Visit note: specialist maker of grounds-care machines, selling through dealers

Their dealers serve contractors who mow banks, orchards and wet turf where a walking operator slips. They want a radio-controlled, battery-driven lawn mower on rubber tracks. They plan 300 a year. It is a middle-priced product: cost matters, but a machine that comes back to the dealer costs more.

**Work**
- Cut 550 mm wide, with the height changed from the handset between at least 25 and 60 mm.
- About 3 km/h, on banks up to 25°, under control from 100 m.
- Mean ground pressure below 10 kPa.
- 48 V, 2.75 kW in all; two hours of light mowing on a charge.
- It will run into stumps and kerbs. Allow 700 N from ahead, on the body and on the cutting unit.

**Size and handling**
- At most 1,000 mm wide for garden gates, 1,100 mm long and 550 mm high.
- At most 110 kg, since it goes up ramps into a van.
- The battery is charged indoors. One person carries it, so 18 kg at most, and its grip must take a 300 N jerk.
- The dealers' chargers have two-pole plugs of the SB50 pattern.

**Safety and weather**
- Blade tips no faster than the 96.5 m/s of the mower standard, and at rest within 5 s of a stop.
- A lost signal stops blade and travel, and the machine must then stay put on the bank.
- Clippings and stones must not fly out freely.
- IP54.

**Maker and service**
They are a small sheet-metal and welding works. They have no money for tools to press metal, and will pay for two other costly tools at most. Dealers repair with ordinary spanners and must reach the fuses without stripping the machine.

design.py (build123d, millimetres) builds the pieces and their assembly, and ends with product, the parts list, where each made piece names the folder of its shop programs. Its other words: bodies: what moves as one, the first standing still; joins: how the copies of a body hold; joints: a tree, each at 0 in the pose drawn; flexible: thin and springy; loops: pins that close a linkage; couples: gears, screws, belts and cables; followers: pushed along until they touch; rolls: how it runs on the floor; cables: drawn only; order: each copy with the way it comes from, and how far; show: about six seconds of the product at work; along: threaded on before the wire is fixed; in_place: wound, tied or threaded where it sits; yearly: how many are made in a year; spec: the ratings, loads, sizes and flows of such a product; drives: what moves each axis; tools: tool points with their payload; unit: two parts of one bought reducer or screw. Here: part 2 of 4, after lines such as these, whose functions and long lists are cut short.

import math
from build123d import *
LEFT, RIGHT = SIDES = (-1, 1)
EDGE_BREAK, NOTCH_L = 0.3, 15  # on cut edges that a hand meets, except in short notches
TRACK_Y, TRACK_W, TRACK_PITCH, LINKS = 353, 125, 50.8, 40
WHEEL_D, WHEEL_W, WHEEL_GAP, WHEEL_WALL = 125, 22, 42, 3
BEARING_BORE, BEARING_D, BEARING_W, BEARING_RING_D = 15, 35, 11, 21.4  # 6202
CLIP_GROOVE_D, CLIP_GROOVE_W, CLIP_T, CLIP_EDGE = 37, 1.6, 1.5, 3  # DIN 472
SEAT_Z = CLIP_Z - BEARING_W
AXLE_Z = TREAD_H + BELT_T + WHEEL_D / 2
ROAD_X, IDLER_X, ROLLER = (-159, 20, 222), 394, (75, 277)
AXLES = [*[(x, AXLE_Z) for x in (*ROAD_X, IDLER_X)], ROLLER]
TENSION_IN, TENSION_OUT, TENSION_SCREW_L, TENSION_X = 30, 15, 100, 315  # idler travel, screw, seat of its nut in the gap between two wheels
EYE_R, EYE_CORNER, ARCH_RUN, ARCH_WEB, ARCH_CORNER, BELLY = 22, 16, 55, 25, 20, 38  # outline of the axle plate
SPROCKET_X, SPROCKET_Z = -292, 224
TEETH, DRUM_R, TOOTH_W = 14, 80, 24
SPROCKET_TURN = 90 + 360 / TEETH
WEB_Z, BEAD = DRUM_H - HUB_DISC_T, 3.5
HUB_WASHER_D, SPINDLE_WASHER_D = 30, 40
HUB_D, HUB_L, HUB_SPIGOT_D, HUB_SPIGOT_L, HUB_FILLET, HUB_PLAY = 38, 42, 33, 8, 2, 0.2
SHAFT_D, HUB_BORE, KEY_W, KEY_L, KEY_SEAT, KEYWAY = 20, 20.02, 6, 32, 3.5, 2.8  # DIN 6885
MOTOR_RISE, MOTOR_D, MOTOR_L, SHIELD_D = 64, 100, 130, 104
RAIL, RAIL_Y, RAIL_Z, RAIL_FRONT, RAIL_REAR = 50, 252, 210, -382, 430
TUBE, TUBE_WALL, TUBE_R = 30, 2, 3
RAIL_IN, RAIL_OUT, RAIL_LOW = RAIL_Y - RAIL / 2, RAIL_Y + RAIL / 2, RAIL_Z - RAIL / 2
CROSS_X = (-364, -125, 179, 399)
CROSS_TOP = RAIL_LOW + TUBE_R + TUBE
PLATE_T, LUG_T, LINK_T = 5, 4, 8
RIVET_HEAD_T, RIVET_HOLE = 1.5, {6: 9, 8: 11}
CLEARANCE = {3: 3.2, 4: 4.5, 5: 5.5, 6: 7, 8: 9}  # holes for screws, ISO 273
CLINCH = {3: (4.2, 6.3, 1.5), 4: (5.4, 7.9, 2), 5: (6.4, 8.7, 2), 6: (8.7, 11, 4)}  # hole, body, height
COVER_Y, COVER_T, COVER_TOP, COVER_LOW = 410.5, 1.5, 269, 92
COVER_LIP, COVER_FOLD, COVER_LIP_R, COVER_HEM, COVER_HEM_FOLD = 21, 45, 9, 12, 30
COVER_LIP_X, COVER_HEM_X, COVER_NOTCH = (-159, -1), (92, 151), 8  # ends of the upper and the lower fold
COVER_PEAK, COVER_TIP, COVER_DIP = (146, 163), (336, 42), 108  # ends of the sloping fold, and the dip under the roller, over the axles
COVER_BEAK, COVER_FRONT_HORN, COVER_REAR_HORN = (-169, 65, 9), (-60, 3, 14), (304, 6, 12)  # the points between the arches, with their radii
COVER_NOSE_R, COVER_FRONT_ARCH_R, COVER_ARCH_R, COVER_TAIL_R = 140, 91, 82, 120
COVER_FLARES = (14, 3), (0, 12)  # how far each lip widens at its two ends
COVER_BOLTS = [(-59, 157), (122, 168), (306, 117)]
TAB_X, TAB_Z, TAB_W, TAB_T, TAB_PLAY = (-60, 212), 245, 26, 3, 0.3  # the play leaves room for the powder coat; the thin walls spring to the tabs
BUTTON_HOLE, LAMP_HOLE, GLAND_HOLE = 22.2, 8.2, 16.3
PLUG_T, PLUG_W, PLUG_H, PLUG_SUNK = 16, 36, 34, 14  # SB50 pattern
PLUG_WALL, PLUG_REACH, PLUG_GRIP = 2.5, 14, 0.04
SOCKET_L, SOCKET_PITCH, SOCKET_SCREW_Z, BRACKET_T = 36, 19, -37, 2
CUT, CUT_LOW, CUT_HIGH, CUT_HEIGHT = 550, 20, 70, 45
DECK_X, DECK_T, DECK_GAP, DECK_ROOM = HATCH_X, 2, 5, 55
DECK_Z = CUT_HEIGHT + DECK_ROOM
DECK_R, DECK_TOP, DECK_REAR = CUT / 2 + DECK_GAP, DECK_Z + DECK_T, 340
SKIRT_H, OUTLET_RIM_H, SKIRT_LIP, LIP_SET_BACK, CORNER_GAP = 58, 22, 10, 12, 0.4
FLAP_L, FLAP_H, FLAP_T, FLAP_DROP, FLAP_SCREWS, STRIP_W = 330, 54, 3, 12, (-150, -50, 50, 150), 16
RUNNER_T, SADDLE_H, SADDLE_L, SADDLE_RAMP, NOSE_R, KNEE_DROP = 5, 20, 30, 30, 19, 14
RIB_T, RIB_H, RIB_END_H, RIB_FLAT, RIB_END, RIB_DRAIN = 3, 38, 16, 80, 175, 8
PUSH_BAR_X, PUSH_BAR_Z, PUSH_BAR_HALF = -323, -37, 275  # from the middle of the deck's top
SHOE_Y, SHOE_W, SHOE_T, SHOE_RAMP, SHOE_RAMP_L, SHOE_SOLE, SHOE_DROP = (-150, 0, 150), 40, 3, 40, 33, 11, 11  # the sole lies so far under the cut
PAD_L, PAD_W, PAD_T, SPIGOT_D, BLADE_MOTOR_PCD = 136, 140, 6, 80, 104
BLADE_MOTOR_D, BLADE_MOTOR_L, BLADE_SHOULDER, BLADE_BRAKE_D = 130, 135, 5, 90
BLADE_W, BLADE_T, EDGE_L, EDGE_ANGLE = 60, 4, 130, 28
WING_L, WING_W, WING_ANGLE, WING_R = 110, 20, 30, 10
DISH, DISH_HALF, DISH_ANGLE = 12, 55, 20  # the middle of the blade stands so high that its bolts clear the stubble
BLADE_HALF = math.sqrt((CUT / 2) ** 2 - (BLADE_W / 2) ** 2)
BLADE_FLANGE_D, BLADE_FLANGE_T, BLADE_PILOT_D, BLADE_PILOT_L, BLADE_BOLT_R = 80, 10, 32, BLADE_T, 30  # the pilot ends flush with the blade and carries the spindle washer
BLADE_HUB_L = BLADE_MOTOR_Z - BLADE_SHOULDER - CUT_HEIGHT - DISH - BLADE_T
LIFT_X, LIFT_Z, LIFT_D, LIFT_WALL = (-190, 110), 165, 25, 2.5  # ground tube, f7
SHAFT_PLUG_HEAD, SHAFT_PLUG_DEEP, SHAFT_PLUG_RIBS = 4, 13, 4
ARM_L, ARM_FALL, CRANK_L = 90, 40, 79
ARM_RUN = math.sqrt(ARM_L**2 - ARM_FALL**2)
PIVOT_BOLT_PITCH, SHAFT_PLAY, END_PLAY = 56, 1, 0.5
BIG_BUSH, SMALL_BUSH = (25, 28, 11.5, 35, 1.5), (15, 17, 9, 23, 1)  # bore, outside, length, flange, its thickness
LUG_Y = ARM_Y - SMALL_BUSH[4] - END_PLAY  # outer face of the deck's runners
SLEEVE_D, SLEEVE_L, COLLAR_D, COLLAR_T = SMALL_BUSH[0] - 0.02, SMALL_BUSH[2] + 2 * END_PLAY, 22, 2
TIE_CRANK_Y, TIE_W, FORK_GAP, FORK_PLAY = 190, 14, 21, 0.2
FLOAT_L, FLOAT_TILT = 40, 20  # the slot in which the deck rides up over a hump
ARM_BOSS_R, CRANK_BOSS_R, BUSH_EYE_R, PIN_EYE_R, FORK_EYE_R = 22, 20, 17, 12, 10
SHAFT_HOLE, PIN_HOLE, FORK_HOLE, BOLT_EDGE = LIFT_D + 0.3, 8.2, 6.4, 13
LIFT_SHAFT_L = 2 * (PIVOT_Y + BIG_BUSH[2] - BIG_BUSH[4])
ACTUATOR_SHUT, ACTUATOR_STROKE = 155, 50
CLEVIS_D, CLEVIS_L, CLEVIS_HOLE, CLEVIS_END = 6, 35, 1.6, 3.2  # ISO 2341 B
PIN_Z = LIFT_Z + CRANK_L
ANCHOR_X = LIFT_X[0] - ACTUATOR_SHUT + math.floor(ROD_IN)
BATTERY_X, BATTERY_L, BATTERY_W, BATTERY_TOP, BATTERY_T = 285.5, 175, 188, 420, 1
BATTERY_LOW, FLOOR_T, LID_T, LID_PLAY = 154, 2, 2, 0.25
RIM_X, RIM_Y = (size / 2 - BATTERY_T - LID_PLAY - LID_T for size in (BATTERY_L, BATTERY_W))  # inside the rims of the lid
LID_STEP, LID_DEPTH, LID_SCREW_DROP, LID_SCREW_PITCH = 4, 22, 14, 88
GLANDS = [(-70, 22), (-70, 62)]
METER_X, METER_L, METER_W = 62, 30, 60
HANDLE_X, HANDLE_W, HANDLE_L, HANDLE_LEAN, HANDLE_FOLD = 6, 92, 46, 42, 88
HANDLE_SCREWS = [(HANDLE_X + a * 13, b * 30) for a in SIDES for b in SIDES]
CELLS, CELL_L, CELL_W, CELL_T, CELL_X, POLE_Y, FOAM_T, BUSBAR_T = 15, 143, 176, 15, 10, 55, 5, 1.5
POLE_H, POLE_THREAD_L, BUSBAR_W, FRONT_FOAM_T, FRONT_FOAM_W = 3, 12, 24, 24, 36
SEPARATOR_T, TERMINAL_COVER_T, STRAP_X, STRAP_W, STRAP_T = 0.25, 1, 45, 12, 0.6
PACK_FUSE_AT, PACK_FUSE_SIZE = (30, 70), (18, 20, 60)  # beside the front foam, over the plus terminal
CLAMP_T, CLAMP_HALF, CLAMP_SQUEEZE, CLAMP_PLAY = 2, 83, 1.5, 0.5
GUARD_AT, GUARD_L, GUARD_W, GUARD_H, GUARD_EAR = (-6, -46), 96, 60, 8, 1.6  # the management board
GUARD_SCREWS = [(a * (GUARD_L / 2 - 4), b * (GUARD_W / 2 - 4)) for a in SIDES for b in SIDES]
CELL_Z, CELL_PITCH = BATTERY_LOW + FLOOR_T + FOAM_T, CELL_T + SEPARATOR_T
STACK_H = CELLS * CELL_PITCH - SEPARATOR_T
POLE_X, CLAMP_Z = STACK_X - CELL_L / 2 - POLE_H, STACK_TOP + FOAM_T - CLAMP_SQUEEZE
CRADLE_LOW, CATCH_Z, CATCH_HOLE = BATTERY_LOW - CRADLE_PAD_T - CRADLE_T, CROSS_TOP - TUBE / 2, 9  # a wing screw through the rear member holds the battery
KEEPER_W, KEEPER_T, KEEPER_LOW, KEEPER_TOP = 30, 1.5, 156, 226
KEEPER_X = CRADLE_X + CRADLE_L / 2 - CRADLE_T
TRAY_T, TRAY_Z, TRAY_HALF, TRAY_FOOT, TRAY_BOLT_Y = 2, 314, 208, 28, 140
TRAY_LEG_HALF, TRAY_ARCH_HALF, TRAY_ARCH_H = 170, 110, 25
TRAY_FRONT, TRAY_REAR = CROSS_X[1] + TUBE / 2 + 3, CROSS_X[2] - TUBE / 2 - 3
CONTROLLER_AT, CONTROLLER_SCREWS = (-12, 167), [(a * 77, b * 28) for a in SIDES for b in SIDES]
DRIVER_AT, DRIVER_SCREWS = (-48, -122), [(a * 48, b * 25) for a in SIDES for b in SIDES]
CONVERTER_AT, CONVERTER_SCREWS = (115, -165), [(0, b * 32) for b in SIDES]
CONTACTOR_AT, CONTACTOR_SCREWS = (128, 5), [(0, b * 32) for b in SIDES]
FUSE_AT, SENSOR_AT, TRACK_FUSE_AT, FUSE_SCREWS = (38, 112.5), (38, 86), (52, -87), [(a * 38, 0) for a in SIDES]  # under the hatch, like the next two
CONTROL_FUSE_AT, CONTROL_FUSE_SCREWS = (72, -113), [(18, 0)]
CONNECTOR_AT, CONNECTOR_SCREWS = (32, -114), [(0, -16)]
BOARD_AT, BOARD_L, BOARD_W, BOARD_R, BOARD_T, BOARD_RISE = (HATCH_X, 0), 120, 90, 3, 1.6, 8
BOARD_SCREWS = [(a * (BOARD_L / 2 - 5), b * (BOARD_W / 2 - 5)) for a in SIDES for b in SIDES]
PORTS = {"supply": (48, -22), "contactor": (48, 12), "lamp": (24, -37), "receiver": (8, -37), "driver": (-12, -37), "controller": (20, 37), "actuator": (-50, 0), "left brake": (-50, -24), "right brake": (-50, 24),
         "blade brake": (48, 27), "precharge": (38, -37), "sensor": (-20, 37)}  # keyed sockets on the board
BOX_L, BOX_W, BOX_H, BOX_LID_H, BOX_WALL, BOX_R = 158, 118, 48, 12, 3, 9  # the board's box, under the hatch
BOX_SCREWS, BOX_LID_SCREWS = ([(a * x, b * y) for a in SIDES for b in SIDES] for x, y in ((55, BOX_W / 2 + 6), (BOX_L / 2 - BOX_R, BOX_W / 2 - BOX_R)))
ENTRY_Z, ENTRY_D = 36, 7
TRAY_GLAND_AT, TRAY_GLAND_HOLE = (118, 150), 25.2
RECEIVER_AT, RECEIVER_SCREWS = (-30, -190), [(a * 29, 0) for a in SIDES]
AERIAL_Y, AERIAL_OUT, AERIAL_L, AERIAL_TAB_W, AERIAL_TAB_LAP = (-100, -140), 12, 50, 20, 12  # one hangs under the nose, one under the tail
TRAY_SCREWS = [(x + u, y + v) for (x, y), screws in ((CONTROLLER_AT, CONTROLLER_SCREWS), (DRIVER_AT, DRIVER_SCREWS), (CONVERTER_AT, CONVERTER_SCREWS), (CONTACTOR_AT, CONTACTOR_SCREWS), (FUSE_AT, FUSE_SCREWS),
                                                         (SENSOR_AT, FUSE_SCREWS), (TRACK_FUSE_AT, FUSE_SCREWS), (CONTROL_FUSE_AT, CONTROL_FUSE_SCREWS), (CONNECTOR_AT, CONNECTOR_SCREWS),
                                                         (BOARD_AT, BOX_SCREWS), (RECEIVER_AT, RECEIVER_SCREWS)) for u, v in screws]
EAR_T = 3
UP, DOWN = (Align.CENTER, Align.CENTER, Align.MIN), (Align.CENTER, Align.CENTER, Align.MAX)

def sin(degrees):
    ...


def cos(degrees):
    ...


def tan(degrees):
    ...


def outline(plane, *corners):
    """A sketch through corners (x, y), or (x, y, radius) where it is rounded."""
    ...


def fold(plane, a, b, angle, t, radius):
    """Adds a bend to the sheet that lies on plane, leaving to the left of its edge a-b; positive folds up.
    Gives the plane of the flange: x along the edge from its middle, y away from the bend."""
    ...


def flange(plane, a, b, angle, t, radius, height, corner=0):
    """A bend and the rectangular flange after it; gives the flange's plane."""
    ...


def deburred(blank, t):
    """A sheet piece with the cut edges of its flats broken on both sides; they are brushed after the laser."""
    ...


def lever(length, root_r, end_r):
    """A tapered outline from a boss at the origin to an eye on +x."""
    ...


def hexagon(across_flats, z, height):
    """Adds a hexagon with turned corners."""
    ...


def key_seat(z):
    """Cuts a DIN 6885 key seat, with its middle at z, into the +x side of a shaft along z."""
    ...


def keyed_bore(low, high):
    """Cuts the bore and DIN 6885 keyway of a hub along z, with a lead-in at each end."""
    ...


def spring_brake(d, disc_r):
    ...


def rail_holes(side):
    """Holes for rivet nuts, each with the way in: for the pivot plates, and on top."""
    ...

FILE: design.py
def left_cover_blank():
    """Drawn in (x, z), with y = 0 at the height of the axles; +z looks outward."""
    t, points = COVER_T, (COVER_BEAK, COVER_FRONT_HORN, COVER_REAR_HORN)
    front, notch = ((x, COVER_TOP - AXLE_Z) for x in COVER_LIP_X)
    toe, heel = ((x, COVER_LOW - AXLE_Z) for x in COVER_HEM_X)
    beak, front_horn, rear_horn = (point[:2] for point in points)
    under_notch = (notch[0], notch[1] - COVER_NOTCH)
    with BuildPart() as cover:
        with BuildSketch() as face:
            with BuildLine():
                Line(notch, front)
                RadiusArc(front, beak, COVER_NOSE_R)
                RadiusArc(beak, front_horn, COVER_FRONT_ARCH_R)
                RadiusArc(front_horn, toe, COVER_ARCH_R)
                Line(toe, heel)
                RadiusArc(heel, rear_horn, COVER_ARCH_R)
                RadiusArc(rear_horn, COVER_TIP, COVER_TAIL_R)
                Line(COVER_TIP, COVER_PEAK)
                ThreePointArc(COVER_PEAK, (ROLLER[0], COVER_DIP), under_notch)
                Line(under_notch, notch)
            make_face()
            for x, y, radius in points:
                fillet(face.vertices().sort_by_distance((x, y, 0))[0], radius)
            with Locations(*[(x, z - AXLE_Z) for x, z in COVER_BOLTS]):
                Circle(CLEARANCE[8] / 2, mode=Mode.SUBTRACT)
        extrude(amount=t)
        for (a, b), (flare_a, flare_b) in zip(((front, notch), (COVER_PEAK, COVER_TIP)), COVER_FLARES):
            lip, half = fold(Plane.XY, a, b, -COVER_FOLD, t, t), math.dist(a, b) / 2
            extrude(outline(lip, (-half, 0), (half, 0), (half + flare_b, COVER_LIP, COVER_LIP_R), (-half - flare_a, COVER_LIP, COVER_LIP_R)), amount=t)
        flange(Plane.XY, heel, toe, -COVER_HEM_FOLD, t, t, COVER_HEM, 3)
    return cover.part


def make_left_cover():
    return deburred(left_cover_blank(), COVER_T)


def right_cover_blank():
    with BuildPart() as cover:
        mirror(left_cover_blank(), about=Plane.YZ)
    return cover.part


def make_right_cover():
    return deburred(right_cover_blank(), COVER_T)


# ---- Deck, blade and lift


DECK_APOTHEM = DECK_R - DECK_T
DECK_CHORD = DECK_APOTHEM * tan(22.5)
DECK_CORNERS = [(DECK_REAR, DECK_REAR - DECK_APOTHEM - DECK_CHORD), (DECK_REAR, DECK_APOTHEM), (-DECK_CHORD, DECK_APOTHEM), (-DECK_APOTHEM, DECK_CHORD), (-DECK_APOTHEM, -DECK_CHORD), (-DECK_CHORD, -DECK_APOTHEM), (DECK_CHORD, -DECK_APOTHEM)]
DECK_PINS = [(x + ARM_RUN - DECK_X, LIFT_Z - ARM_FALL - DECK_TOP) for x in LIFT_X]


def deck_blank():
    """A pan whose right skirt runs straight on to an open rear: the blade throws the clippings along it, and they drop behind. Lips stiffen the skirts that the tracks don't shield."""
    t, corners = DECK_T, [Vector(corner) for corner in DECK_CORNERS]
    with BuildPart() as deck:
        extrude(outline(Plane.XY, *DECK_CORNERS), amount=t)
        Hole(SPIGOT_D / 2 + 1)
        with PolarLocations(BLADE_MOTOR_PCD / 2, 4, 45):
            Hole(CLEARANCE[8] / 2)
        for k in range(len(corners)):  # the corners between the skirts are welded shut; their beads are left off
            before, a, b, after = (corners[(k + n) % len(corners)] for n in (-1, 0, 1, 2))
            way, half, height = (b - a).normalized(), (b - a).length / 2 - 1, (SKIRT_H if k else OUTLET_RIM_H) - t
            at_a, at_b = (half + 1 + t * tan(way.get_angle(other) / 2) - CORNER_GAP / 2 for other in (a - before, after - b))
            skirt = fold(Plane.XY, b - way, a + way, -90, t, t)
            extrude(outline(skirt, (-half, 0), (half, 0), (at_a, t), (at_a, height), (-at_b, height), (-at_b, t)), amount=t)
            if k == 0:
                with Locations(skirt), Locations(*[(u, FLAP_DROP - t, t) for u in FLAP_SCREWS]):
                    Hole(CLINCH[5][0] / 2, t)
            elif abs(way.Y) > 0.5:
                flange(skirt, (LIP_SET_BACK - half, height), (half - LIP_SET_BACK, height), 90, t, t, SKIRT_LIP, 5)
    return deck.part


def make_deck():
    blank = deck_blank()
    hems = blank.edges().filter_by(lambda edge: math.isclose(edge.center().Z, -SKIRT_H) and LIP_SET_BACK < edge.length < NOTCH_L)  # the skirts' edges beside the lips
    with BuildPart() as deck:
        add(deburred(blank, DECK_T))
        for edge in hems:
            with BuildSketch(Plane(edge @ 0, x_dir=(0, 0, 1), z_dir=edge % 0)):
                RegularPolygon(EDGE_BREAK, 4)
            extrude(amount=edge.length, mode=Mode.SUBTRACT)
    return deck.part


def make_motor_pad():
    with BuildPart() as pad:
        with BuildSketch():
            Rectangle(PAD_L, PAD_W)
            Circle(SPIGOT_D / 2 + 0.15, mode=Mode.SUBTRACT)
            with PolarLocations(BLADE_MOTOR_PCD / 2, 4, 45):
                Circle(CLEARANCE[8] / 2, mode=Mode.SUBTRACT)
        extrude(amount=PAD_T)
    return pad.part


def deck_runner_blank():
    """Carries two pins and the push bar, so that a blow passes the pan by. Its saddles meet the lift shafts, and end the deck's float. y = 0 is the deck's top."""
    top, end = DECK_PINS[0][1] + PIN_EYE_R, DECK_PINS[1][0] + PIN_EYE_R
    knee = LUG_Y - RUNNER_T - (DECK_R + DECK_T) / cos(45) - 1
    front, rear = (x - ARM_L for x, _ in DECK_PINS)
    half, ramp, nose, low = SADDLE_L / 2, SADDLE_L / 2 + SADDLE_RAMP, PUSH_BAR_X - NOSE_R, PUSH_BAR_Z - NOSE_R
    with BuildPart() as runner:
        extrude(outline(Plane.XY, (end, 0), (end, top, 10), (rear + ramp, top, 20), (rear + half, SADDLE_H, 20), (rear - half, SADDLE_H, 20), (rear - ramp, top, 20), (front + ramp, top, 20), (front + half, SADDLE_H, 20),
                        (front - half, SADDLE_H, 20), (nose, PUSH_BAR_Z + NOSE_R - 5, NOSE_R), (nose, low, NOSE_R), (PUSH_BAR_X + NOSE_R, low, 20), (knee, -KNEE_DROP, 5), (knee, 0, 3)), amount=RUNNER_T)
        with Locations(*DECK_PINS):
            Hole(PIN_HOLE / 2)
        with Locations((PUSH_BAR_X, PUSH_BAR_Z)):
            Hole(SHAFT_HOLE / 2)
    return runner.part


def make_deck_runner():
    return deburred(deck_runner_blank(), RUNNER_T)


def make_deck_rib():
    """Runs from runner to runner beside the motor's pad, and keeps the spindle's rocking far above its speed."""
    end = LUG_Y - RUNNER_T
    side = [(end - RIB_DRAIN, 0), (end, RIB_DRAIN), (end, RIB_END_H), (RIB_END, RIB_END_H), (RIB_FLAT, RIB_H, 40)]
    with BuildPart() as rib:
        extrude(outline(Plane.XY, *side, *[(-u, *rest) for u, *rest in side[::-1]]), amount=RIB_T)
    return rib.part


def make_push_bar():
    with BuildPart() as bar:
        Cylinder(LIFT_D / 2, 2 * PUSH_BAR_HALF)
        Hole(LIFT_D / 2 - LIFT_WALL)
        chamfer(bar.edges().filter_by(GeomType.CIRCLE), EDGE_BREAK)  # filed after sawing
    return bar.part


def make_skid_shoe():
    """The origin is under the front edge of the sole; the ramp lies against the push bar."""
    with BuildPart() as shoe:
        extrude(outline(Plane.XY, (0, -SHOE_W / 2), (SHOE_SOLE, -SHOE_W / 2, 2), (SHOE_SOLE, SHOE_W / 2, 2), (0, SHOE_W / 2)), amount=SHOE_T)
        flange(Plane.XY, (0, -SHOE_W / 2), (0, SHOE_W / 2), SHOE_RAMP, SHOE_T, SHOE_T, SHOE_RAMP_L, 2)
    return shoe.part


def make_flap():
    top = STRIP_W / 2
    with BuildPart() as flap:
        extrude(outline(Plane.XY, (-FLAP_L / 2, top), (-FLAP_L / 2, top - FLAP_H, 5), (FLAP_L / 2, top - FLAP_H, 5), (FLAP_L / 2, top)), amount=FLAP_T)
        with Locations(*[(u, 0) for u in FLAP_SCREWS]):
            Hole(CLEARANCE[5] / 2)
    return flap.part


def flap_strip_blank():
    with BuildPart() as strip:
        with BuildSketch():
            RectangleRounded(FLAP_L, STRIP_W, 3)
            with Locations(*[(u, 0) for u in FLAP_SCREWS]):
                Circle(CLEARANCE[5] / 2, mode=Mode.SUBTRACT)
        extrude(amount=DECK_T)
    return strip.part


def make_flap_strip():
    return deburred(flap_strip_blank(), DECK_T)


BLADE_SHAFT_END = -BLADE_SHOULDER - BLADE_HUB_L + 3


def make_blade_motor():
    """The origin is the middle of the mounting face."""
    r, h = BLADE_MOTOR_D / 2, BLADE_MOTOR_L
    with BuildPart() as motor:
        revolve(outline(Plane.XZ, (12.53, -3), (SPIGOT_D / 2, -3), (SPIGOT_D / 2, 0), (r, 0), (r, 20), (r - 6, 20), (r - 6, h - 15), (r, h - 15), (r, h, 5), (12.53, h),
                        (12.53, h - 20), (36, h - 20), (36, 22), (12.53, 22)), Axis.Z)  # a sealed ball bearing in each shield
        with Locations((0, 0, 20)), PolarLocations(r - 4, 24):
            Box(7, 3, h - 35, align=UP)  # cooling ribs
        with Locations(Plane((0, r - 2, h - 8), z_dir=(0, 1, 0))):
            Cylinder(7, 14, align=UP)  # gland
        with PolarLocations(BLADE_MOTOR_PCD / 2, 4, 45):
            Cylinder(4, 18, align=UP, mode=Mode.SUBTRACT)
    return motor.part


def make_blade_rotor():
    top, end = BLADE_MOTOR_L, BLADE_SHAFT_END
    with BuildPart() as rotor:
        revolve(outline(Plane.XZ, (0, end), (SHAFT_D / 2 - 1, end), (SHAFT_D / 2, end + 1), (SHAFT_D / 2, -BLADE_SHOULDER), (12.5, -BLADE_SHOULDER), (12.5, 22.1), (35, 22.1), (35, top - 25), (12.5, top - 25), (12.5, top + 1),
                        (35, top + 1), (35, top + 6), (0, top + 6)), Axis.Z)  # shaft, magnets, brake disc
        key_seat((end - BLADE_SHOULDER) / 2)
        with Locations((0, 0, end)):
            Cylinder(5, 26, align=UP, mode=Mode.SUBTRACT)
    return rotor.part


def make_blade_brake():
    return spring_brake(BLADE_BRAKE_D, 35)


def make_blade_hub():
    with BuildPart() as hub:
        revolve(outline(Plane.XZ, (0, -BLADE_PILOT_L), (BLADE_PILOT_D / 2 - 0.5, -BLADE_PILOT_L), (BLADE_PILOT_D / 2, 0.5 - BLADE_PILOT_L), (BLADE_PILOT_D / 2, 0), (BLADE_FLANGE_D / 2, 0), (BLADE_FLANGE_D / 2, BLADE_FLANGE_T),
                        (HUB_D / 2, BLADE_FLANGE_T, HUB_FILLET), (HUB_D / 2, BLADE_HUB_L - 0.5), (HUB_D / 2 - 0.5, BLADE_HUB_L), (0, BLADE_HUB_L)), Axis.Z)
        keyed_bore(-BLADE_PILOT_L, BLADE_HUB_L)
        with PolarLocations(BLADE_BOLT_R, 2):
            Hole(4)
    return hub.part


def make_spindle_washer():
    return make_ring(10.5, SPINDLE_WASHER_D, LUG_T)


def blade_blank():
    """The blade before its edges are ground: it turns clockwise from above, which tightens its bolt, with a wing behind each edge."""
    t, half, bends = BLADE_T, BLADE_W / 2, 2 * WING_R + BLADE_T
    slope = (DISH - bends * (1 - cos(DISH_ANGLE))) / sin(DISH_ANGLE)
    arm = BLADE_HALF - DISH_HALF - bends * sin(DISH_ANGLE) - slope * cos(DISH_ANGLE)
    with BuildPart() as blank:
        Box(2 * DISH_HALF, BLADE_W, t, align=UP)
        Hole(BLADE_PILOT_D / 2 + 0.15)
        with PolarLocations(BLADE_BOLT_R, 2):
            Hole(4.25)
        for s in SIDES:
            step = flange(Plane.XY, (s * DISH_HALF, s * half), (s * DISH_HALF, -s * half), -DISH_ANGLE, t, WING_R, slope)
            end = flange(step, (-half, slope), (half, slope), DISH_ANGLE, t, WING_R, arm)
            flange(end, (-half, arm - 5 - WING_L), (-half, arm - 5), WING_ANGLE, t, WING_R, WING_W, 6)
    return blank.part


def make_blade():
    run = BLADE_T / tan(EDGE_ANGLE)
    with BuildPart() as blade:
        add(blade_blank())
        for s in SIDES:
            section = Plane((s * (BLADE_HALF - EDGE_L), 0, -DISH), x_dir=(0, s, 0), z_dir=(s, 0, 0))
            extrude(outline(section, (-BLADE_W / 2, 0), (run - BLADE_W / 2, BLADE_T), (-BLADE_W / 2, BLADE_T)), amount=EDGE_L, mode=Mode.SUBTRACT)
    return blade.part


def make_lift_shaft():
    with BuildPart() as shaft:
        Cylinder(LIFT_D / 2, LIFT_SHAFT_L)
        Hole(LIFT_D / 2 - LIFT_WALL)
    return shaft.part


def make_shaft_plug():
    """The tube's end is z = 0; the ribs are drawn as they lie in it."""
    bore = LIFT_D / 2 - LIFT_WALL
    with BuildPart() as plug:
        Cylinder(LIFT_D / 2, SHAFT_PLUG_HEAD, align=UP)
        fillet(plug.edges().group_by(Axis.Z)[-1], 1.6)
        Cylinder(bore - 1.2, SHAFT_PLUG_DEEP, align=DOWN)
        with Locations(*[(0, 0, -2.8 * (k + 1)) for k in range(SHAFT_PLUG_RIBS)]):
            Cylinder(bore + 0.04, 0.9, align=UP)
        Cylinder(bore - 2.8, SHAFT_PLUG_DEEP, align=DOWN, mode=Mode.SUBTRACT)
    return plug.part


def lever_plate(length, t, root_r, root_hole, end_r, end_hole):
    with BuildPart() as piece:
        extrude(lever(length, root_r, end_r), amount=t)
        Hole(root_hole / 2)
        with Locations((length, 0)):
            Hole(end_hole / 2)
    return piece.part


def make_lift_arm():
    return lever_plate(ARM_L, LINK_T, ARM_BOSS_R, SHAFT_HOLE, BUSH_EYE_R, SMALL_BUSH[1])


def make_tie_crank():
    return lever_plate(CRANK_L, LUG_T, CRANK_BOSS_R, SHAFT_HOLE, PIN_EYE_R, PIN_HOLE)


def make_actuator_crank():
    """The deck's weight holds the pin in the near end of the slot; the ground may lift the deck away from it."""
    with BuildPart() as crank:
        with BuildSketch():
            add(lever(CRANK_L, CRANK_BOSS_R, FORK_EYE_R))
            Circle(SHAFT_HOLE / 2, mode=Mode.SUBTRACT)
            with Locations(Pos(CRANK_L, 0) * Rot(0, 0, FLOAT_TILT - 90) * Pos(FLOAT_L / 2, 0)):
                SlotCenterToCenter(FLOAT_L, 2 * FORK_EYE_R)
                SlotCenterToCenter(FLOAT_L, FORK_HOLE, mode=Mode.SUBTRACT)
        extrude(amount=LUG_T)
    return crank.part


def make_link_sleeve():
    """The bolt clamps it against the runner or crank on z = 0; the bush turns on it."""
    r, top = SLEEVE_D / 2, SLEEVE_L + COLLAR_T
    with BuildPart() as sleeve:
        revolve(outline(Plane.XZ, (PIN_HOLE / 2, 0), (r - 0.5, 0), (r, 0.5), (r, SLEEVE_L), (COLLAR_D / 2, SLEEVE_L), (COLLAR_D / 2, top), (PIN_HOLE / 2, top)), Axis.Z)
    return sleeve.part


def make_tie_rod():
    length = LIFT_X[1] - LIFT_X[0]
    with BuildPart() as rod:
        with BuildSketch():
            Rectangle(length, TIE_W, align=(Align.MIN, Align.CENTER))
            with Locations((0, 0), (length, 0)):
                Circle(BUSH_EYE_R)
                Circle(SMALL_BUSH[1] / 2, mode=Mode.SUBTRACT)
        extrude(amount=LINK_T)
    return rod.part


def make_pivot_plate():
    bolts, half = RAIL_Z - LIFT_Z, PIVOT_BOLT_PITCH / 2 + BOLT_EDGE + 2
    with BuildPart() as plate:
        extrude(outline(Plane.XY, *[(s * ARM_BOSS_R, -LIFT_D, EYE_CORNER) for s in SIDES], (half, bolts + BOLT_EDGE, 8), (-half, bolts + BOLT_EDGE, 8)), amount=LINK_T)
        Hole(BIG_BUSH[1] / 2)
        with Locations(*[(s * PIVOT_BOLT_PITCH / 2, bolts) for s in SIDES]):
            Hole(CLEARANCE[8] / 2)
    return plate.part


def make_anchor_lug():
    foot, middle = CROSS_TOP - PIN_Z, CROSS_X[0] - ANCHOR_X
    with BuildPart() as lug:
        extrude(outline(Plane.XY, (middle - 12, foot), (middle + 7, foot), (FORK_EYE_R, FORK_EYE_R, 8), (-FORK_EYE_R, FORK_EYE_R, 8)), amount=LUG_T)
        Hole(FORK_HOLE / 2)
    return lug.part


# The actuator's origin is its rear pin, along y; the rod points to +z and the motor lies at -x.
ACTUATOR_EYE, ACTUATOR_OFFSET, ACTUATOR_GEAR_Z, ACTUATOR_GEAR_H = 20, 38, 14, 30

def make_actuator_housing():
    nose = ACTUATOR_SHUT - 17.2
    with BuildPart() as housing:
        with BuildSketch(Plane.XY.offset(ACTUATOR_GEAR_Z)), Locations((-ACTUATOR_OFFSET / 2, 0)):
            SlotCenterToCenter(ACTUATOR_OFFSET, 44)
        extrude(amount=ACTUATOR_GEAR_H)
        fillet(housing.edges().group_by(Axis.Z)[0] + housing.edges().group_by(Axis.Z)[-1], 2.5)
        Box(ACTUATOR_EYE, ACTUATOR_EYE, ACTUATOR_GEAR_Z, align=UP)
        Cylinder(ACTUATOR_EYE / 2, ACTUATOR_EYE, rotation=(90, 0, 0))
        Cylinder(3.2, ACTUATOR_EYE, rotation=(90, 0, 0), mode=Mode.SUBTRACT)
        with Locations((0, 0, nose)):
            Cylinder(16.5, nose - ACTUATOR_GEAR_Z - ACTUATOR_GEAR_H, align=DOWN)
            Cylinder(18, 14, align=DOWN)  # end cap with the wiper
            Hole(ACTUATOR_EYE / 2 + 0.15, nose - ACTUATOR_GEAR_Z - ACTUATOR_GEAR_H + 2)
    return housing.part


def make_actuator_motor():
    with BuildPart() as motor:
        with Locations((-ACTUATOR_OFFSET, 0, ACTUATOR_GEAR_Z + ACTUATOR_GEAR_H)):
            Cylinder(17, 58, align=UP)
        fillet(motor.edges().group_by(Axis.Z)[-1], 3)
    return motor.part


def make_actuator_rod():
    """The origin is the front pin."""
    with BuildPart() as rod:
        with Locations((0, 0, ACTUATOR_EYE / 2)):
            Cylinder(ACTUATOR_EYE / 2, ACTUATOR_SHUT + ACTUATOR_EYE / 2 - ACTUATOR_GEAR_Z - ACTUATOR_GEAR_H, align=DOWN)
        chamfer(rod.edges().group_by(Axis.Z)[-1], 2)
        Cylinder(3.2, 2 * ACTUATOR_EYE, rotation=(90, 0, 0), mode=Mode.SUBTRACT)
    return rod.part


# ---- Battery

WALL_H = BATTERY_TOP - LID_STEP - BATTERY_LOW - FLOOR_T


def battery_wall_blank():
    """A side and an end of the case; y = 0 is the lower edge, and z points into the case."""
    t, screws = BATTERY_T, WALL_H + LID_STEP - LID_SCREW_DROP
    edge = BATTERY_L / 2 - 2 * t
    with BuildPart() as wall:
        extrude(outline(Plane.XY, (-BATTERY_L / 2, 0), (edge, 0), (edge, WALL_H), (-BATTERY_L / 2, WALL_H)), amount=t)
        flange(Plane.XY, (edge, WALL_H), (edge, 0), 90, t, t, BATTERY_W - 3 * t)
        with Locations(*[(s * LID_SCREW_PITCH / 2, screws, t) for s in SIDES]):
            Hole(CLEARANCE[4] / 2, t)
        with Locations(*[Plane((BATTERY_L / 2, screws, BATTERY_W / 2 + s * LID_SCREW_PITCH / 2), z_dir=(1, 0, 0)) for s in SIDES]):
            Hole(CLEARANCE[4] / 2, t)
    return wall.part


def make_battery_wall():
    return deburred(battery_wall_blank(), BATTERY_T)


def make_battery_floor():
    with BuildPart() as floor:
        with BuildSketch():
            RectangleRounded(BATTERY_L, BATTERY_W, 2 * BATTERY_T)
        extrude(amount=FLOOR_T)
    return floor.part


def make_battery_keeper():
    """A channel on the case's rear wall, with the nut for the wing screw; y = 0 is the screw's height, and z points at the wall."""
    t, half, low, top = KEEPER_T, KEEPER_W / 2 - 2 * KEEPER_T, KEEPER_LOW - CATCH_Z, KEEPER_TOP - CATCH_Z
    with BuildPart() as keeper:
        extrude(outline(Plane.XY, (-half, low), (half, low), (half, top), (-half, top)), amount=t)
        Hole(CLINCH[6][0] / 2)
        for a, b in (((-half, low), (-half, top)), ((half, top), (half, low))):
            flange(Plane.XY, a, b, 90, t, t, KEEPER_X - BATTERY_X - BATTERY_L / 2 - 2 * t)
    return keeper.part


def make_battery_lid():
    """Sealant closes its corners and the seam to the walls; it is left off."""
    t, x, y = LID_T, RIM_X - LID_T, RIM_Y - LID_T
    with BuildPart() as lid:
        with BuildSketch():
            Rectangle(2 * x, 2 * y)
            with Locations(*GLANDS):
                Circle(GLAND_HOLE / 2, mode=Mode.SUBTRACT)
            with Locations(*HANDLE_SCREWS):
                Circle(CLINCH[4][0] / 2, mode=Mode.SUBTRACT)
            with Locations((METER_X, 0)):
                Rectangle(METER_L - 3, METER_W - 3, mode=Mode.SUBTRACT)
        extrude(amount=t)
        for s in SIDES:
            for a, b in (((s * x, s * (y - 0.5)), (s * x, -s * (y - 0.5))), ((-s * (x - 0.5), s * y), (s * (x - 0.5), s * y))):
                rim = flange(Plane.XY, a, b, -90, t, t, LID_DEPTH - 2 * t, 2)
                with Locations(rim), Locations(*[(u * LID_SCREW_PITCH / 2, LID_SCREW_DROP - 2 * t, t) for u in SIDES]):
                    Hole(CLINCH[4][0] / 2, t)
    return lid.part


def make_cell():
    with BuildPart() as cell:
        Box(CELL_L, CELL_W, CELL_T)
        with Locations(*[(-CELL_L / 2, s * POLE_Y, 0) for s in SIDES]):
            Box(2 * POLE_H, 26, 10)
        with Locations(*[Plane((-CELL_L / 2 - POLE_H, s * POLE_Y, 0), z_dir=(-1, 0, 0)) for s in SIDES]):
            Hole(2.5, POLE_THREAD_L)
    return cell.part


def make_busbar():
    with BuildPart() as bar:
        with BuildSketch():
            RectangleRounded(BUSBAR_W, 2 * CELL_T - 3, 2)
            with GridLocations(0, CELL_PITCH, 1, 2):
                Circle(CLEARANCE[5] / 2, mode=Mode.SUBTRACT)
        extrude(amount=BUSBAR_T)
    return bar.part


def sheet(length, width, t=FOAM_T):
    with BuildPart() as pad:
        Box(length, width, t, align=UP)
    return pad.part


def make_end_foam():
    return sheet(CELL_L, CELL_W)


def make_side_foam():
    return sheet(CELL_L, STACK_H)


def make_front_foam():
    return sheet(STACK_H, FRONT_FOAM_W, FRONT_FOAM_T)


def make_separator():
    return sheet(CELL_L, CELL_W, SEPARATOR_T)


def make_terminal_cover():
    return sheet(STACK_H, CELL_W, TERMINAL_COVER_T)


def make_cell_strap():
    with BuildPart() as strap:
        with BuildSketch(Plane.YZ):
            RectangleRounded(CELL_W + 2 * STRAP_T, STACK_H + 2 * STRAP_T, STRAP_T)
            Rectangle(CELL_W, STACK_H, mode=Mode.SUBTRACT)
        extrude(amount=STRAP_W / 2, both=True)
    return strap.part


def make_pack_fuse():
    with BuildPart() as holder:
        Box(*PACK_FUSE_SIZE)
        fillet(holder.edges().filter_by(Axis.Z), 2)
    return holder.part


def make_cell_clamp():
    """The lid presses it onto the stack of cells, and its flanges reach from rim to rim; it carries the management board."""
    t, end, reach = CLAMP_T, CELL_L / 2, RIM_X - CLAMP_PLAY
    height = BATTERY_TOP - LID_T - CLAMP_Z - 2 * t
    with BuildPart() as clamp:
        Box(CELL_L, 2 * CLAMP_HALF, t, align=UP)
        with Locations(GUARD_AT), Locations(*GUARD_SCREWS):
            Hole(CLINCH[3][0] / 2)
        for s in SIDES:
            side = fold(Plane.XY, (-s * end, s * CLAMP_HALF), (s * end, s * CLAMP_HALF), 90, t, t)
            first, last = -s * CELL_X - reach, -s * CELL_X + reach
            extrude(outline(side, (-end, 0), (end, 0), (end, 2 * t), (last, 2 * t), (last, height, 3), (first, height, 3), (first, 2 * t), (-end, 2 * t)), amount=t)
    return clamp.part


def make_management_board():
    with BuildPart() as unit:
        Box(GUARD_L, GUARD_W, GUARD_EAR, align=UP)
        Box(GUARD_L - 16, GUARD_W, GUARD_H - 2, align=UP)
        with GridLocations(0, 9, 1, 7):
            Box(GUARD_L - 16, 3, GUARD_H, align=UP)
        with Locations(*GUARD_SCREWS):
            Hole(1.7)
    return unit.part


def make_charge_meter():
    with BuildPart() as meter:
        Box(METER_L, METER_W, 1.5, align=UP)
        with Locations((-3, 0, 1.5)):
            Box(13, 40, 0.4, align=DOWN, mode=Mode.SUBTRACT)
        with Locations((9, -6, 1.5), (9, 6, 1.5)):
            Cylinder(2.5, 0.6, align=UP)
        Box(METER_L - 3.2, METER_W - 3.2, 13, align=DOWN)
        for s in SIDES:  # barbs behind the lid
            extrude(outline(Plane.YZ, (s * (METER_W / 2 - 2), -LID_T), (s * (METER_W / 2 - 1), -LID_T), (s * (METER_W / 2 - 2), -8)), amount=5, both=True)
    return meter.part


HANDLE_WIRE, HANDLE_PIVOT_Z = 5, 4.5


def make_handle_plate():
    with BuildPart() as plate:
        with BuildSketch():
            RectangleRounded(40, HANDLE_W + 24, 14)
        extrude(amount=1.5)
        extrude(outline(Plane.XZ, (-8, 1), (8, 1), (5, 9.5, 4), (-5, 9.5, 4)), amount=HANDLE_W / 2 - 9, both=True)
        with Locations((0, 0, HANDLE_PIVOT_Z)):
            Cylinder(HANDLE_WIRE / 2 + 0.1, HANDLE_W, rotation=(90, 0, 0), mode=Mode.SUBTRACT)
        with Locations(*[(x - HANDLE_X, y) for x, y in HANDLE_SCREWS]):
            Hole(CLEARANCE[4] / 2)
    return plate.part


def make_handle_bail():
    """Turns about y; drawn standing along z."""
    half = HANDLE_W / 2
    with BuildPart() as bail:
        with BuildLine(Plane.YZ) as wire:
            FilletPolyline((-20, 0), (-half, 0), (-half, HANDLE_L), (half, HANDLE_L), (half, 0), (20, 0), radius=6)
        with BuildSketch(Plane((0, -20, 0), z_dir=(0, 1, 0))):
            Circle(HANDLE_WIRE / 2)
        sweep(path=wire.line)
    return bail.part


def make_handle_grip():
    with BuildPart() as grip:
        Cylinder(6, HANDLE_W - 14, rotation=(90, 0, 0))
        fillet(grip.edges().filter_by(GeomType.CIRCLE), 1.5)
        Cylinder(HANDLE_WIRE / 2, HANDLE_W, rotation=(90, 0, 0), mode=Mode.SUBTRACT)
    return grip.part


def make_gland():
    with BuildPart() as gland:
        hexagon(18, 0, 5)
        hexagon(18, 6, 7.5)
        revolve(outline(Plane.XZ, (0, -6), (8, -6), (8, 13), (8.6, 13), (8.6, 21, 3), (0, 21)), Axis.Z)
        Hole(4.6)
    return gland.part


def make_battery_plug():
    """The origin is on the shell; the plug is drawn off along +z."""
    with BuildPart() as plug:
        with BuildSketch(Plane.XY.offset(-PLUG_SUNK)):
            RectangleRounded(PLUG_T, PLUG_W, 1.5)
        extrude(amount=PLUG_SUNK + PLUG_H)
        with Locations((0, 0, -PLUG_SUNK)):
            Box(PLUG_T - 2 * PLUG_WALL + PLUG_GRIP, PLUG_W - 2 * PLUG_WALL, PLUG_REACH, align=DOWN)
        with Locations((0, -8, PLUG_H), (0, 8, PLUG_H)):
            Box(12, 12, 4, align=DOWN, mode=Mode.SUBTRACT)
        with Locations((-PLUG_T / 2, 0, 12)), GridLocations(0, 9, 1, 4):
            Box(1.2, 2, 20, align=UP, mode=Mode.SUBTRACT)
        grip = Plane.YZ.offset(PLUG_T / 2)  # T handle
        extrude(outline(grip, (-13, 5), (13, 5), (13, 22), (5, 30), (5, 48, 4), (24, 52), (24, 58, 2), (-24, 58, 2), (-24, 52), (-5, 48, 4), (-5, 30), (-13, 22)), amount=6)
    return plug.part


def make_battery_socket():
    with BuildPart() as socket:
        with BuildSketch(Plane.XY.offset(-PLUG_SUNK)):
            RectangleRounded(PLUG_T, PLUG_W, 1.5)
        extrude(amount=-SOCKET_L)
        with Locations((0, 0, -PLUG_SUNK)):
            Box(PLUG_T - 2 * PLUG_WALL, PLUG_W - 2 * PLUG_WALL, PLUG_REACH, align=DOWN, mode=Mode.SUBTRACT)
        with Locations(*[(0, s * SOCKET_PITCH / 2, SOCKET_SCREW_Z) for s in SIDES]):
            Cylinder(1.8, PLUG_T, rotation=(0, 90, 0), mode=Mode.SUBTRACT)
    return socket.part


# ---- Electrics

TRAY_LOW = CROSS_TOP + RIVET_HEAD_T


def make_tray():
    t, front, rear = TRAY_T, TRAY_FRONT + 2 * TRAY_T, TRAY_REAR - 2 * TRAY_T
    with BuildPart() as tray:
        extrude(outline(Plane.XY, (front, -TRAY_HALF), (rear, -TRAY_HALF), (rear, TRAY_HALF), (front, TRAY_HALF)), amount=t)
        with Locations(*TRAY_SCREWS):
            Hole(CLINCH[4][0] / 2)
        with Locations(TRAY_GLAND_AT):
            Hole(TRAY_GLAND_HOLE / 2)
        half, arch, height = TRAY_LEG_HALF, TRAY_ARCH_HALF, TRAY_Z - TRAY_LOW - 3 * t
        side = [(half, 0), (half, height), (arch, height), (arch, height - TRAY_ARCH_H, 15)]  # the feet pass beside the cradle's flare
        for x, s, bolt_x in ((front, LEFT, CROSS_X[1]), (rear, RIGHT, CROSS_X[2])):
            leg = fold(Plane.XY, (x, s * half), (x, -s * half), -90, t, t)
            extrude(outline(leg, *side, *[(-u, *rest) for u, *rest in side[::-1]]), amount=t)
            for u in SIDES:
                foot = flange(leg, *sorted([(u * arch, height), (u * half, height)]), 90, t, t, TRAY_FOOT, 5)
                with Locations(foot), Locations((u * (TRAY_BOLT_Y - (arch + half) / 2), abs(bolt_x - x) - 3 * t, t)):
                    Hole(CLEARANCE[6] / 2, t)
        for s, a, b in ((RIGHT, front + 4, rear - 4), (LEFT, rear - 4, front + 4)):
            flange(Plane.XY, (a, s * TRAY_HALF), (b, s * TRAY_HALF), -90, t, t, 14, 4)
    return tray.part


CONTROLLER_H, CONTROLLER_STUDS = 40, [(58, y) for y in (-30, -15, 0, 15, 30)]  # U, V, W, plus, minus


def make_blade_controller():
    with BuildPart() as unit:
        Box(170, 80, EAR_T, align=UP)
        Box(138, 80, CONTROLLER_H - 6, align=UP)
        with Locations((-14, 0, 0)), GridLocations(0, 9.5, 1, 9):
            Box(110, 3, CONTROLLER_H + 4, align=UP)
        with Locations(*CONTROLLER_STUDS):
            Cylinder(5, CONTROLLER_H, align=UP)
        with Locations(*CONTROLLER_SCREWS):
            Hole(CLEARANCE[4] / 2)
    return unit.part


DRIVER_H, DRIVER_STUDS = 24, [(-34, y) for y in (-24, -12, 12, 24)] + [(34, y) for y in (-8, 8)]  # the two motors; minus, plus


def make_track_driver():
    with BuildPart() as unit:
        Box(108, 100, EAR_T, align=UP)
        Box(82, 68, DRIVER_H - 8, align=UP)
        for s in SIDES:  # a finned sink on each side
            with Locations((0, s * 36, 0)):
                Box(84, 4, 40, align=UP)
            with Locations((0, s * 43, 0)), GridLocations(9, 0, 10, 1):
                Box(3, 14, 40, align=UP)
        with Locations(*DRIVER_STUDS):
            Box(10, 10, DRIVER_H, align=UP)
        with Locations((0, -14), (0, 14)):
            Cylinder(11, 38, align=UP)
        with Locations(*DRIVER_SCREWS):
            Hole(CLEARANCE[4] / 2)
    return unit.part


def make_converter():
    with BuildPart() as unit:
        Box(74, 76, EAR_T, align=UP)
        Box(74, 52, 24, align=UP)
        with GridLocations(0, 8, 1, 7):
            Box(74, 3, 31, align=UP)
        with Locations(*CONVERTER_SCREWS):
            Hole(CLEARANCE[4] / 2)
    return unit.part


CONTACTOR_H = 62


def make_contactor():
    with BuildPart() as unit:
        with BuildSketch():
            SlotOverall(78, 26, rotation=90)
        extrude(amount=EAR_T)
        Cylinder(24, CONTACTOR_H - 10, align=UP)
        fillet(unit.edges().group_by(Axis.Z)[-1], 3)
        with Locations((0, -12), (0, 12)):
            Cylinder(5, CONTACTOR_H, align=UP)
        with Locations(*CONTACTOR_SCREWS):
            Hole(CLEARANCE[4] / 2)
    return unit.part


FUSE_H, FUSE_STUD = 26, 21


def stud_block(middle):
    """A base with two studs, and between them a body of this size."""
    with BuildPart() as unit:
        with BuildSketch():
            RectangleRounded(90, 26, 5)
        extrude(amount=EAR_T)
        Box(62, 26, FUSE_H - 10, align=UP)
        Box(*middle, align=UP)
        with Locations((-FUSE_STUD, 0), (FUSE_STUD, 0)):
            Cylinder(5, FUSE_H, align=UP)
        with Locations(*FUSE_SCREWS):
            Hole(CLEARANCE[4] / 2)
    return unit.part


def make_fuse_holder():
    return stud_block((22, 16, FUSE_H - 2))


def make_current_sensor():
    return stud_block((18, 24, FUSE_H + 2))


CONTROL_FUSE_L, CONTROL_FUSE_H = 24, 22


def make_control_fuse():
    with BuildPart() as unit:
        Box(CONTROL_FUSE_L, 14, CONTROL_FUSE_H, align=UP)
        fillet(unit.edges().filter_by(Axis.Z), 3)
        with Locations(*CONTROL_FUSE_SCREWS):
            Box(13, 8, EAR_T, align=UP)
            Hole(CLEARANCE[4] / 2)
    return unit.part


CONNECTOR_L, CONNECTOR_W, CONNECTOR_H = 20, 18, 40


def make_shell_connector():
    """The plug stands on its socket; drawn as one."""
    with BuildPart() as unit:
        Box(CONNECTOR_L, CONNECTOR_W, CONNECTOR_H, align=UP)
        fillet(unit.edges().filter_by(Axis.Z), 3)
        with Locations(*CONNECTOR_SCREWS):
            Box(10, 15, EAR_T, align=UP)
            Hole(CLEARANCE[4] / 2)
    return unit.part


RECEIVER_L, RECEIVER_W = 46, 24


def make_receiver():
    with BuildPart() as unit:
        Box(RECEIVER_L, RECEIVER_W, 14, align=UP)
        fillet(unit.edges().filter_by(Axis.Z), 2)
        with Locations(*RECEIVER_SCREWS):
            Box(13, 10, EAR_T, align=UP)
            Hole(CLEARANCE[4] / 2)
    return unit.part


AERIAL_THREAD_L = 8


def make_aerial():
    """A rubber stub that hangs from its thread."""
    with BuildPart() as aerial:
        revolve(outline(Plane.XZ, (0, -AERIAL_L), (4, -AERIAL_L, 3), (5, -8), (5, 0), (3, 0), (3, AERIAL_THREAD_L), (0, AERIAL_THREAD_L)), Axis.Z)
    return aerial.part


def make_control_board():
    with BuildPart() as board:
        with BuildSketch():
            RectangleRounded(BOARD_L, BOARD_W, BOARD_R)
            with Locations(*BOARD_SCREWS):
                Circle(CLEARANCE[3] / 2, mode=Mode.SUBTRACT)
        extrude(amount=BOARD_T)
    return board.part


def box_shell(height):
    """A pan of the board's box, open above, with a post in each corner."""
    with BuildPart() as pan:
        with BuildSketch():
            RectangleRounded(BOX_L, BOX_W, BOX_R)
        extrude(amount=height)
        with BuildSketch(Plane.XY.offset(BOX_WALL)):
            RectangleRounded(BOX_L - 2 * BOX_WALL, BOX_W - 2 * BOX_WALL, BOX_R - BOX_WALL)
            with Locations(*BOX_LID_SCREWS):
                Circle(BOX_R - 2, mode=Mode.SUBTRACT)
        extrude(amount=height, mode=Mode.SUBTRACT)
    return pan.part


def entry(name):
    """Where a socket's cable passes the nearest wall of the box; z points outward."""
    x, y = PORTS[name]
    way = Vector(math.copysign(1, x), 0) if BOX_L / 2 - abs(x) < BOX_W / 2 - abs(y) else Vector(0, math.copysign(1, y))
    return Plane((way.X * BOX_L / 2 or x, way.Y * BOX_W / 2 or y, ENTRY_Z), z_dir=way)


def make_board_box():
    with BuildPart() as box:
        add(box_shell(BOX_H))
        with Locations(*BOX_SCREWS):
            Box(14, 13, EAR_T, align=UP)
            Cylinder(CLEARANCE[4] / 2, EAR_T, align=UP, mode=Mode.SUBTRACT)
        with Locations(*[(x, y, BOARD_RISE) for x, y in BOARD_SCREWS]):
            Cylinder(4, BOARD_RISE, align=DOWN)
            Hole(1.5, 6)
        with Locations(*[(x, y, BOX_H) for x, y in BOX_LID_SCREWS]):
            Hole(2, 10)
        with Locations(*[entry(name) for name in PORTS]):  # a rubber membrane closes round each cable; drawn open
            Cylinder(ENTRY_D, 3)
            Cylinder(ENTRY_D / 2, 3 * BOX_WALL, mode=Mode.SUBTRACT)
    return box.part


def make_box_lid():
    """Drawn on its back; its gasket lies in a groove inside the screws."""
    with BuildPart() as lid:
        add(box_shell(BOX_LID_H))
        with Locations(*BOX_LID_SCREWS):
            Hole(CLEARANCE[4] / 2)
    return lid.part


def make_power_button():
    with BuildPart() as button:
        revolve(outline(Plane.XZ, (0, -30), (10, -30), (10, -16), (11, -16), (11, 0), (14.5, 0), (14.5, 4), (10, 4), (10, 14), (20, 14), (20, 24, 5), (0, 24)), Axis.Z)
        with Locations((0, -5.5, -30), (0, 5.5, -30)):
            Box(2.8, 0.5, 7, align=DOWN)
    return button.part


def make_lamp():
    with BuildPart() as lamp:
        revolve(outline(Plane.XZ, (0, -18), (4, -18), (4, 0), (5, 0), (5, 1.5), (4, 1.5), (4, 4.5, 2.5), (0, 4.5)), Axis.Z)
    return lamp.part


def make_tray_gland():
    """Its insert has a hole for each of the five leads; drawn with one bore."""
    with BuildPart() as gland:
        hexagon(30, 0, 7.2)
        hexagon(30, 8.2, 11)
        revolve(outline(Plane.XZ, (0, -9), (12.5, -9), (12.5, 19), (14.4, 19), (14.4, 30, 4), (0, 30)), Axis.Z)
        Hole(8.5)
    return gland.part


# ---- Standard parts


def make_ring(bore, outside, height):
    with BuildPart() as piece:
        Cylinder(outside / 2, height, align=UP)
        Hole(bore / 2)
    return piece.part


def make_inner_ring():
    return make_ring(BEARING_BORE, BEARING_RING_D, BEARING_W)


def make_outer_ring():
    with BuildPart() as outer:
        add(make_ring(BEARING_RING_D + 0.2, BEARING_D, BEARING_W))
        chamfer(outer.edges().filter_by(GeomType.CIRCLE).group_by(SortBy.RADIUS)[-1], 0.3)
    return outer.part


def make_circlip():
    r = CLIP_GROOVE_D / 2
    with BuildPart() as clip:
        with BuildSketch():
            Circle(r)
            with Locations((0, -0.7)):
                Circle(r - 2.7, mode=Mode.SUBTRACT)
            with Locations((-5.6, -14.6), (5.6, -14.6)):
                Circle(2.5)
                Circle(1.25, mode=Mode.SUBTRACT)
            Rectangle(6.8, 2 * r, align=(Align.CENTER, Align.MAX), mode=Mode.SUBTRACT)
        extrude(amount=CLIP_T)
    return clip.part


def shank(d, length):
    revolve(outline(Plane.XZ, (0, 0), (0, -length), (0.4 * d, -length), (d / 2, 0.1 * d - length), (d / 2, 0)), Axis.Z)


def make_hex_bolt(d, length):
    across_flats, height = {8: (13, 5.3), 10: (16, 6.4), 12: (18, 7.5)}[d]
    with BuildPart() as bolt:
        hexagon(across_flats, 0, height)
        shank(d, length)
    return bolt.part


FLANGED = {5: (8, 5, 11.8), 6: (10, 6.6, 14.2), 8: (13, 8, 18)}  # across flats, height, flange


def flanged_head(d):
    across_flats, height, rim = FLANGED[d]
    hexagon(across_flats, 1, height - 1)
    revolve(outline(Plane.XZ, (0, 0), (rim / 2, 0), (rim / 2, 1.2), (0.45 * across_flats, 2.3), (0, 2.3)), Axis.Z)


def make_flange_bolt(d, length):
    with BuildPart() as bolt:
        flanged_head(d)
        shank(d, length)
    return bolt.part


def make_flange_nut(d):
    with BuildPart() as nut:
        flanged_head(d)
        Hole(d / 2)
    return nut.part


def make_nut(d, across_flats, height):
    with BuildPart() as nut:
        hexagon(across_flats, 0, height)
        Hole(d / 2)
    return nut.part


def make_lock_nut():
    with BuildPart() as nut:
        hexagon(18, 0, 10.8)
        with Locations((0, 0, 10.8)):
            Cone(8.45, 7.2, 3.6, align=UP)
        Hole(6)
    return nut.part


def socket_head(head, z, height, key):
    revolve(outline(Plane.XZ, (0, z), (head / 2, z), (head / 2, z + 0.9 * height), (head / 2 - 0.1 * height, z + height), (0, z + height)), Axis.Z)
    with BuildSketch(Plane.XY.offset(z + height)) as socket:
        RegularPolygon(key / 2, 6, major_radius=False)
    extrude(socket.sketch, amount=-0.55 * height, mode=Mode.SUBTRACT)


def make_cap_screw(d, length):
    head, key = {3: (5.5, 2.5), 5: (8.5, 4), 8: (13, 6)}[d]
    with BuildPart() as screw:
        socket_head(head, 0, d, key)
        shank(d, length)
    return screw.part


def make_pan_screw(d, length):
    head, height = {3: (5.6, 2.4), 4: (8, 3.1)}[d]
    with BuildPart() as screw:
        revolve(outline(Plane.XZ, (0, 0), (head / 2, 0), (head / 2, height, 0.55 * height), (0, height)), Axis.Z)
        with Locations((0, 0, height)), PolarLocations(0, 2, 0, 180):
            Box(0.5 * head, 0.11 * head, 0.55 * height, align=DOWN, mode=Mode.SUBTRACT)
        shank(d, length)
    return screw.part


def make_wing_screw(d, length):
    with BuildPart() as screw:
        extrude(outline(Plane.XZ, (3, 1.6), (16.5, 7, 6), (16.5, 17, 5), (6.5, 17, 4), (3, 7)), amount=1.5, both=True)
        mirror(about=Plane.YZ)
        Cone(6.5, 5.5, 8, align=UP)
        shank(d, length)
    return screw.part


def make_clevis_pin():
    r = CLEVIS_D / 2
    with BuildPart() as pin:
        revolve(outline(Plane.XZ, (0, 2), (4, 2), (5, 1), (5, 0), (r, 0), (r, 2 - CLEVIS_L), (r - 0.8, -CLEVIS_L), (0, -CLEVIS_L)), Axis.Z)
        with Locations((0, 0, CLEVIS_END - CLEVIS_L)):
            Cylinder(CLEVIS_HOLE / 2, 2 * CLEVIS_D, rotation=(90, 0, 0), mode=Mode.SUBTRACT)
    return pin.part


def make_split_pin():
    """The origin is on the clevis pin's axis; the legs are bent apart under it."""
    with BuildPart() as pin:
        Cylinder(0.68, CLEVIS_D + 1.6)
        with Locations((0, 0, CLEVIS_D / 2 + 1.6)):
            Torus(1, 0.35, rotation=(90, 0, 0))
        with Locations(*[Plane((0, 0, -CLEVIS_D / 2 - 0.5), z_dir=(s * sin(60), 0, -cos(60))) for s in SIDES]):
            Cylinder(0.4, 5.5, align=UP)
    return pin.part


def make_bush(bore, outside, length, rim, rim_t):
    """The flange stands on z = 0."""
    with BuildPart() as bush:
        revolve(outline(Plane.XZ, (bore / 2 + 0.03, rim_t), (rim / 2, rim_t), (rim / 2, 0), (outside / 2, 0), (outside / 2, rim_t - length + 0.6), (outside / 2 - 0.3, rim_t - length), (bore / 2 + 0.03, rim_t - length)), Axis.Z)
    return bush.part


RIVET_NUTS = {6: (13, 14, 6.5), 8: (16, 16.5, 8)}  # head, length behind it, thread


def make_rivet_nut(d):
    head, length, thread = RIVET_NUTS[d]
    r = RIVET_HOLE[d] / 2
    with BuildPart() as nut:
        revolve(outline(Plane.XZ, (d / 2 + 0.6, RIVET_HEAD_T), (head / 2, RIVET_HEAD_T), (head / 2, 0), (r, 0), (r, -length), (d / 2, -length), (d / 2, thread - length), (d / 2 + 0.6, thread - length)), Axis.Z)
    return nut.part


def make_clinch_nut(d):
    hole, body, height = CLINCH[d]
    with BuildPart() as nut:
        Cylinder(body / 2, height, align=UP)
        Cylinder(hole / 2, 0.9, align=DOWN)
        Hole(d / 2)
    return nut.part


def make_key():
    with BuildPart() as key:
        with BuildSketch():
            SlotOverall(KEY_L, KEY_W)
        extrude(amount=KEY_W)
    return key.part


# ---- Where the copies stand: the left side first, and from the front

X, Y, Z = Vector(1, 0, 0), Vector(0, 1, 0), Vector(0, 0, 1)
OVER = Rot(180, 0, 0)


def outward(side, x, y, z):
    """Looks away from the middle plane, with its y up."""
    return Plane((x, side * y, z), x_dir=X * -side, z_dir=Y * side).location


def upright(x, y, z, t):
    """A plate drawn in (x, z) on each side, with its inner face at y."""
    return [outward(LEFT, x, y, z), outward(LEFT, x, -y - t, z)]


def handed(plane, t):
    """A flat piece on a plane of the right side, and the same piece turned over on the left."""
    origin, x, z = (Vector(v.X, -v.Y, v.Z) for v in (plane.origin + plane.z_dir * t, plane.x_dir, plane.z_dir))
    return [Plane(origin, x_dir=x, z_dir=-z).location, plane.location]


def up(places, z, turn=Rot()):
    return [place * Pos(0, 0, z) * turn for place in places]


def spread(places, spots, z=0, turn=Rot()):
    return [place * Pos(x, y, z) * turn for place in places for x, y in spots]


def circle(d, count, start=0):
    return [(d / 2 * cos(start + 360 * k / count), d / 2 * sin(start + 360 * k / count)) for k in range(count)]


AXLE_ENDS = [outward(way, x, way * side * TRACK_Y, z) for side in SIDES for x, z in AXLES for way in SIDES]
SEAT_AT = WHEEL_GAP / 2 + SEAT_Z
TENSIONERS = [Plane((TENSION_X, side * TRACK_Y, AXLE_Z), x_dir=Y, z_dir=X).location for side in SIDES]
GEARMOTORS = [outward(side, SPROCKET_X, RAIL_OUT + PLATE_T, SPROCKET_Z) for side in SIDES]
ROTORS = spread(GEARMOTORS, [(0, MOTOR_RISE)])
OUTPUTS = up(GEARMOTORS, 0, Rot(0, 0, SPROCKET_TURN))
DISC_AT = TRACK_Y - TOOTH_W / 2 + WEB_Z - RAIL_OUT - PLATE_T
COVER_POSTS = [outward(side, x, COVER_Y, z) for side in SIDES for x, z in COVER_BOLTS]
RAIL_NUTS = [Plane(Vector(hole) + (RAIL_FRONT, side * RAIL_Y, RAIL_Z), z_dir=-Vector(way)).location for side in SIDES for hole, way in rail_holes(side)]
PIVOT_NUTS, EXTRA_NUTS = RAIL_NUTS[0:4] + RAIL_NUTS[6:10], RAIL_NUTS[4:6] + RAIL_NUTS[10:12]
TRAY_NUTS = [Pos(x, side * TRAY_BOLT_Y, CROSS_TOP) for x in CROSS_X[1:3] for side in SIDES]
TABS = [outward(side, x, RAIL_IN - TAB_T, TAB_Z) for side in SIDES for x in TAB_X]
BUMPER_KNEE = Vector(RAIL_FRONT - LUG_T, 0, RAIL_Z)
ARM_ENDS = [outward(side, x + ARM_RUN, LUG_Y, LIFT_Z - ARM_FALL) for x in LIFT_X for side in SIDES]
TIE_PINS = [outward(RIGHT, x, TIE_CRANK_Y, PIN_Z) for x in LIFT_X]
FORK_PINS = [outward(RIGHT, x, FORK_GAP / 2 + LUG_T + FORK_PLAY, PIN_Z) for x in (ANCHOR_X, LIFT_X[0])]
SHOE_Z = CUT_HEIGHT - SHOE_DROP
SHOE_X = DECK_X + PUSH_BAR_X + ((DECK_TOP + PUSH_BAR_Z - SHOE_Z - SHOE_T) * cos(SHOE_RAMP) - LIFT_D / 2) / sin(SHOE_RAMP) + SHOE_T * tan(SHOE_RAMP / 2)
AERIALS = [Pos(x + way * (TUBE / 2 + AERIAL_OUT), y, CROSS_TOP - TUBE - TAB_T) * Rot(0, 0, 90 - 90 * way) for x, y, way in zip(CROSS_X[::3], AERIAL_Y, SIDES)]
KEEPER = [Plane((KEEPER_X, 0, CATCH_Z), x_dir=-Y, z_dir=-X).location]
DECK = Pos(DECK_X, 0, DECK_Z)
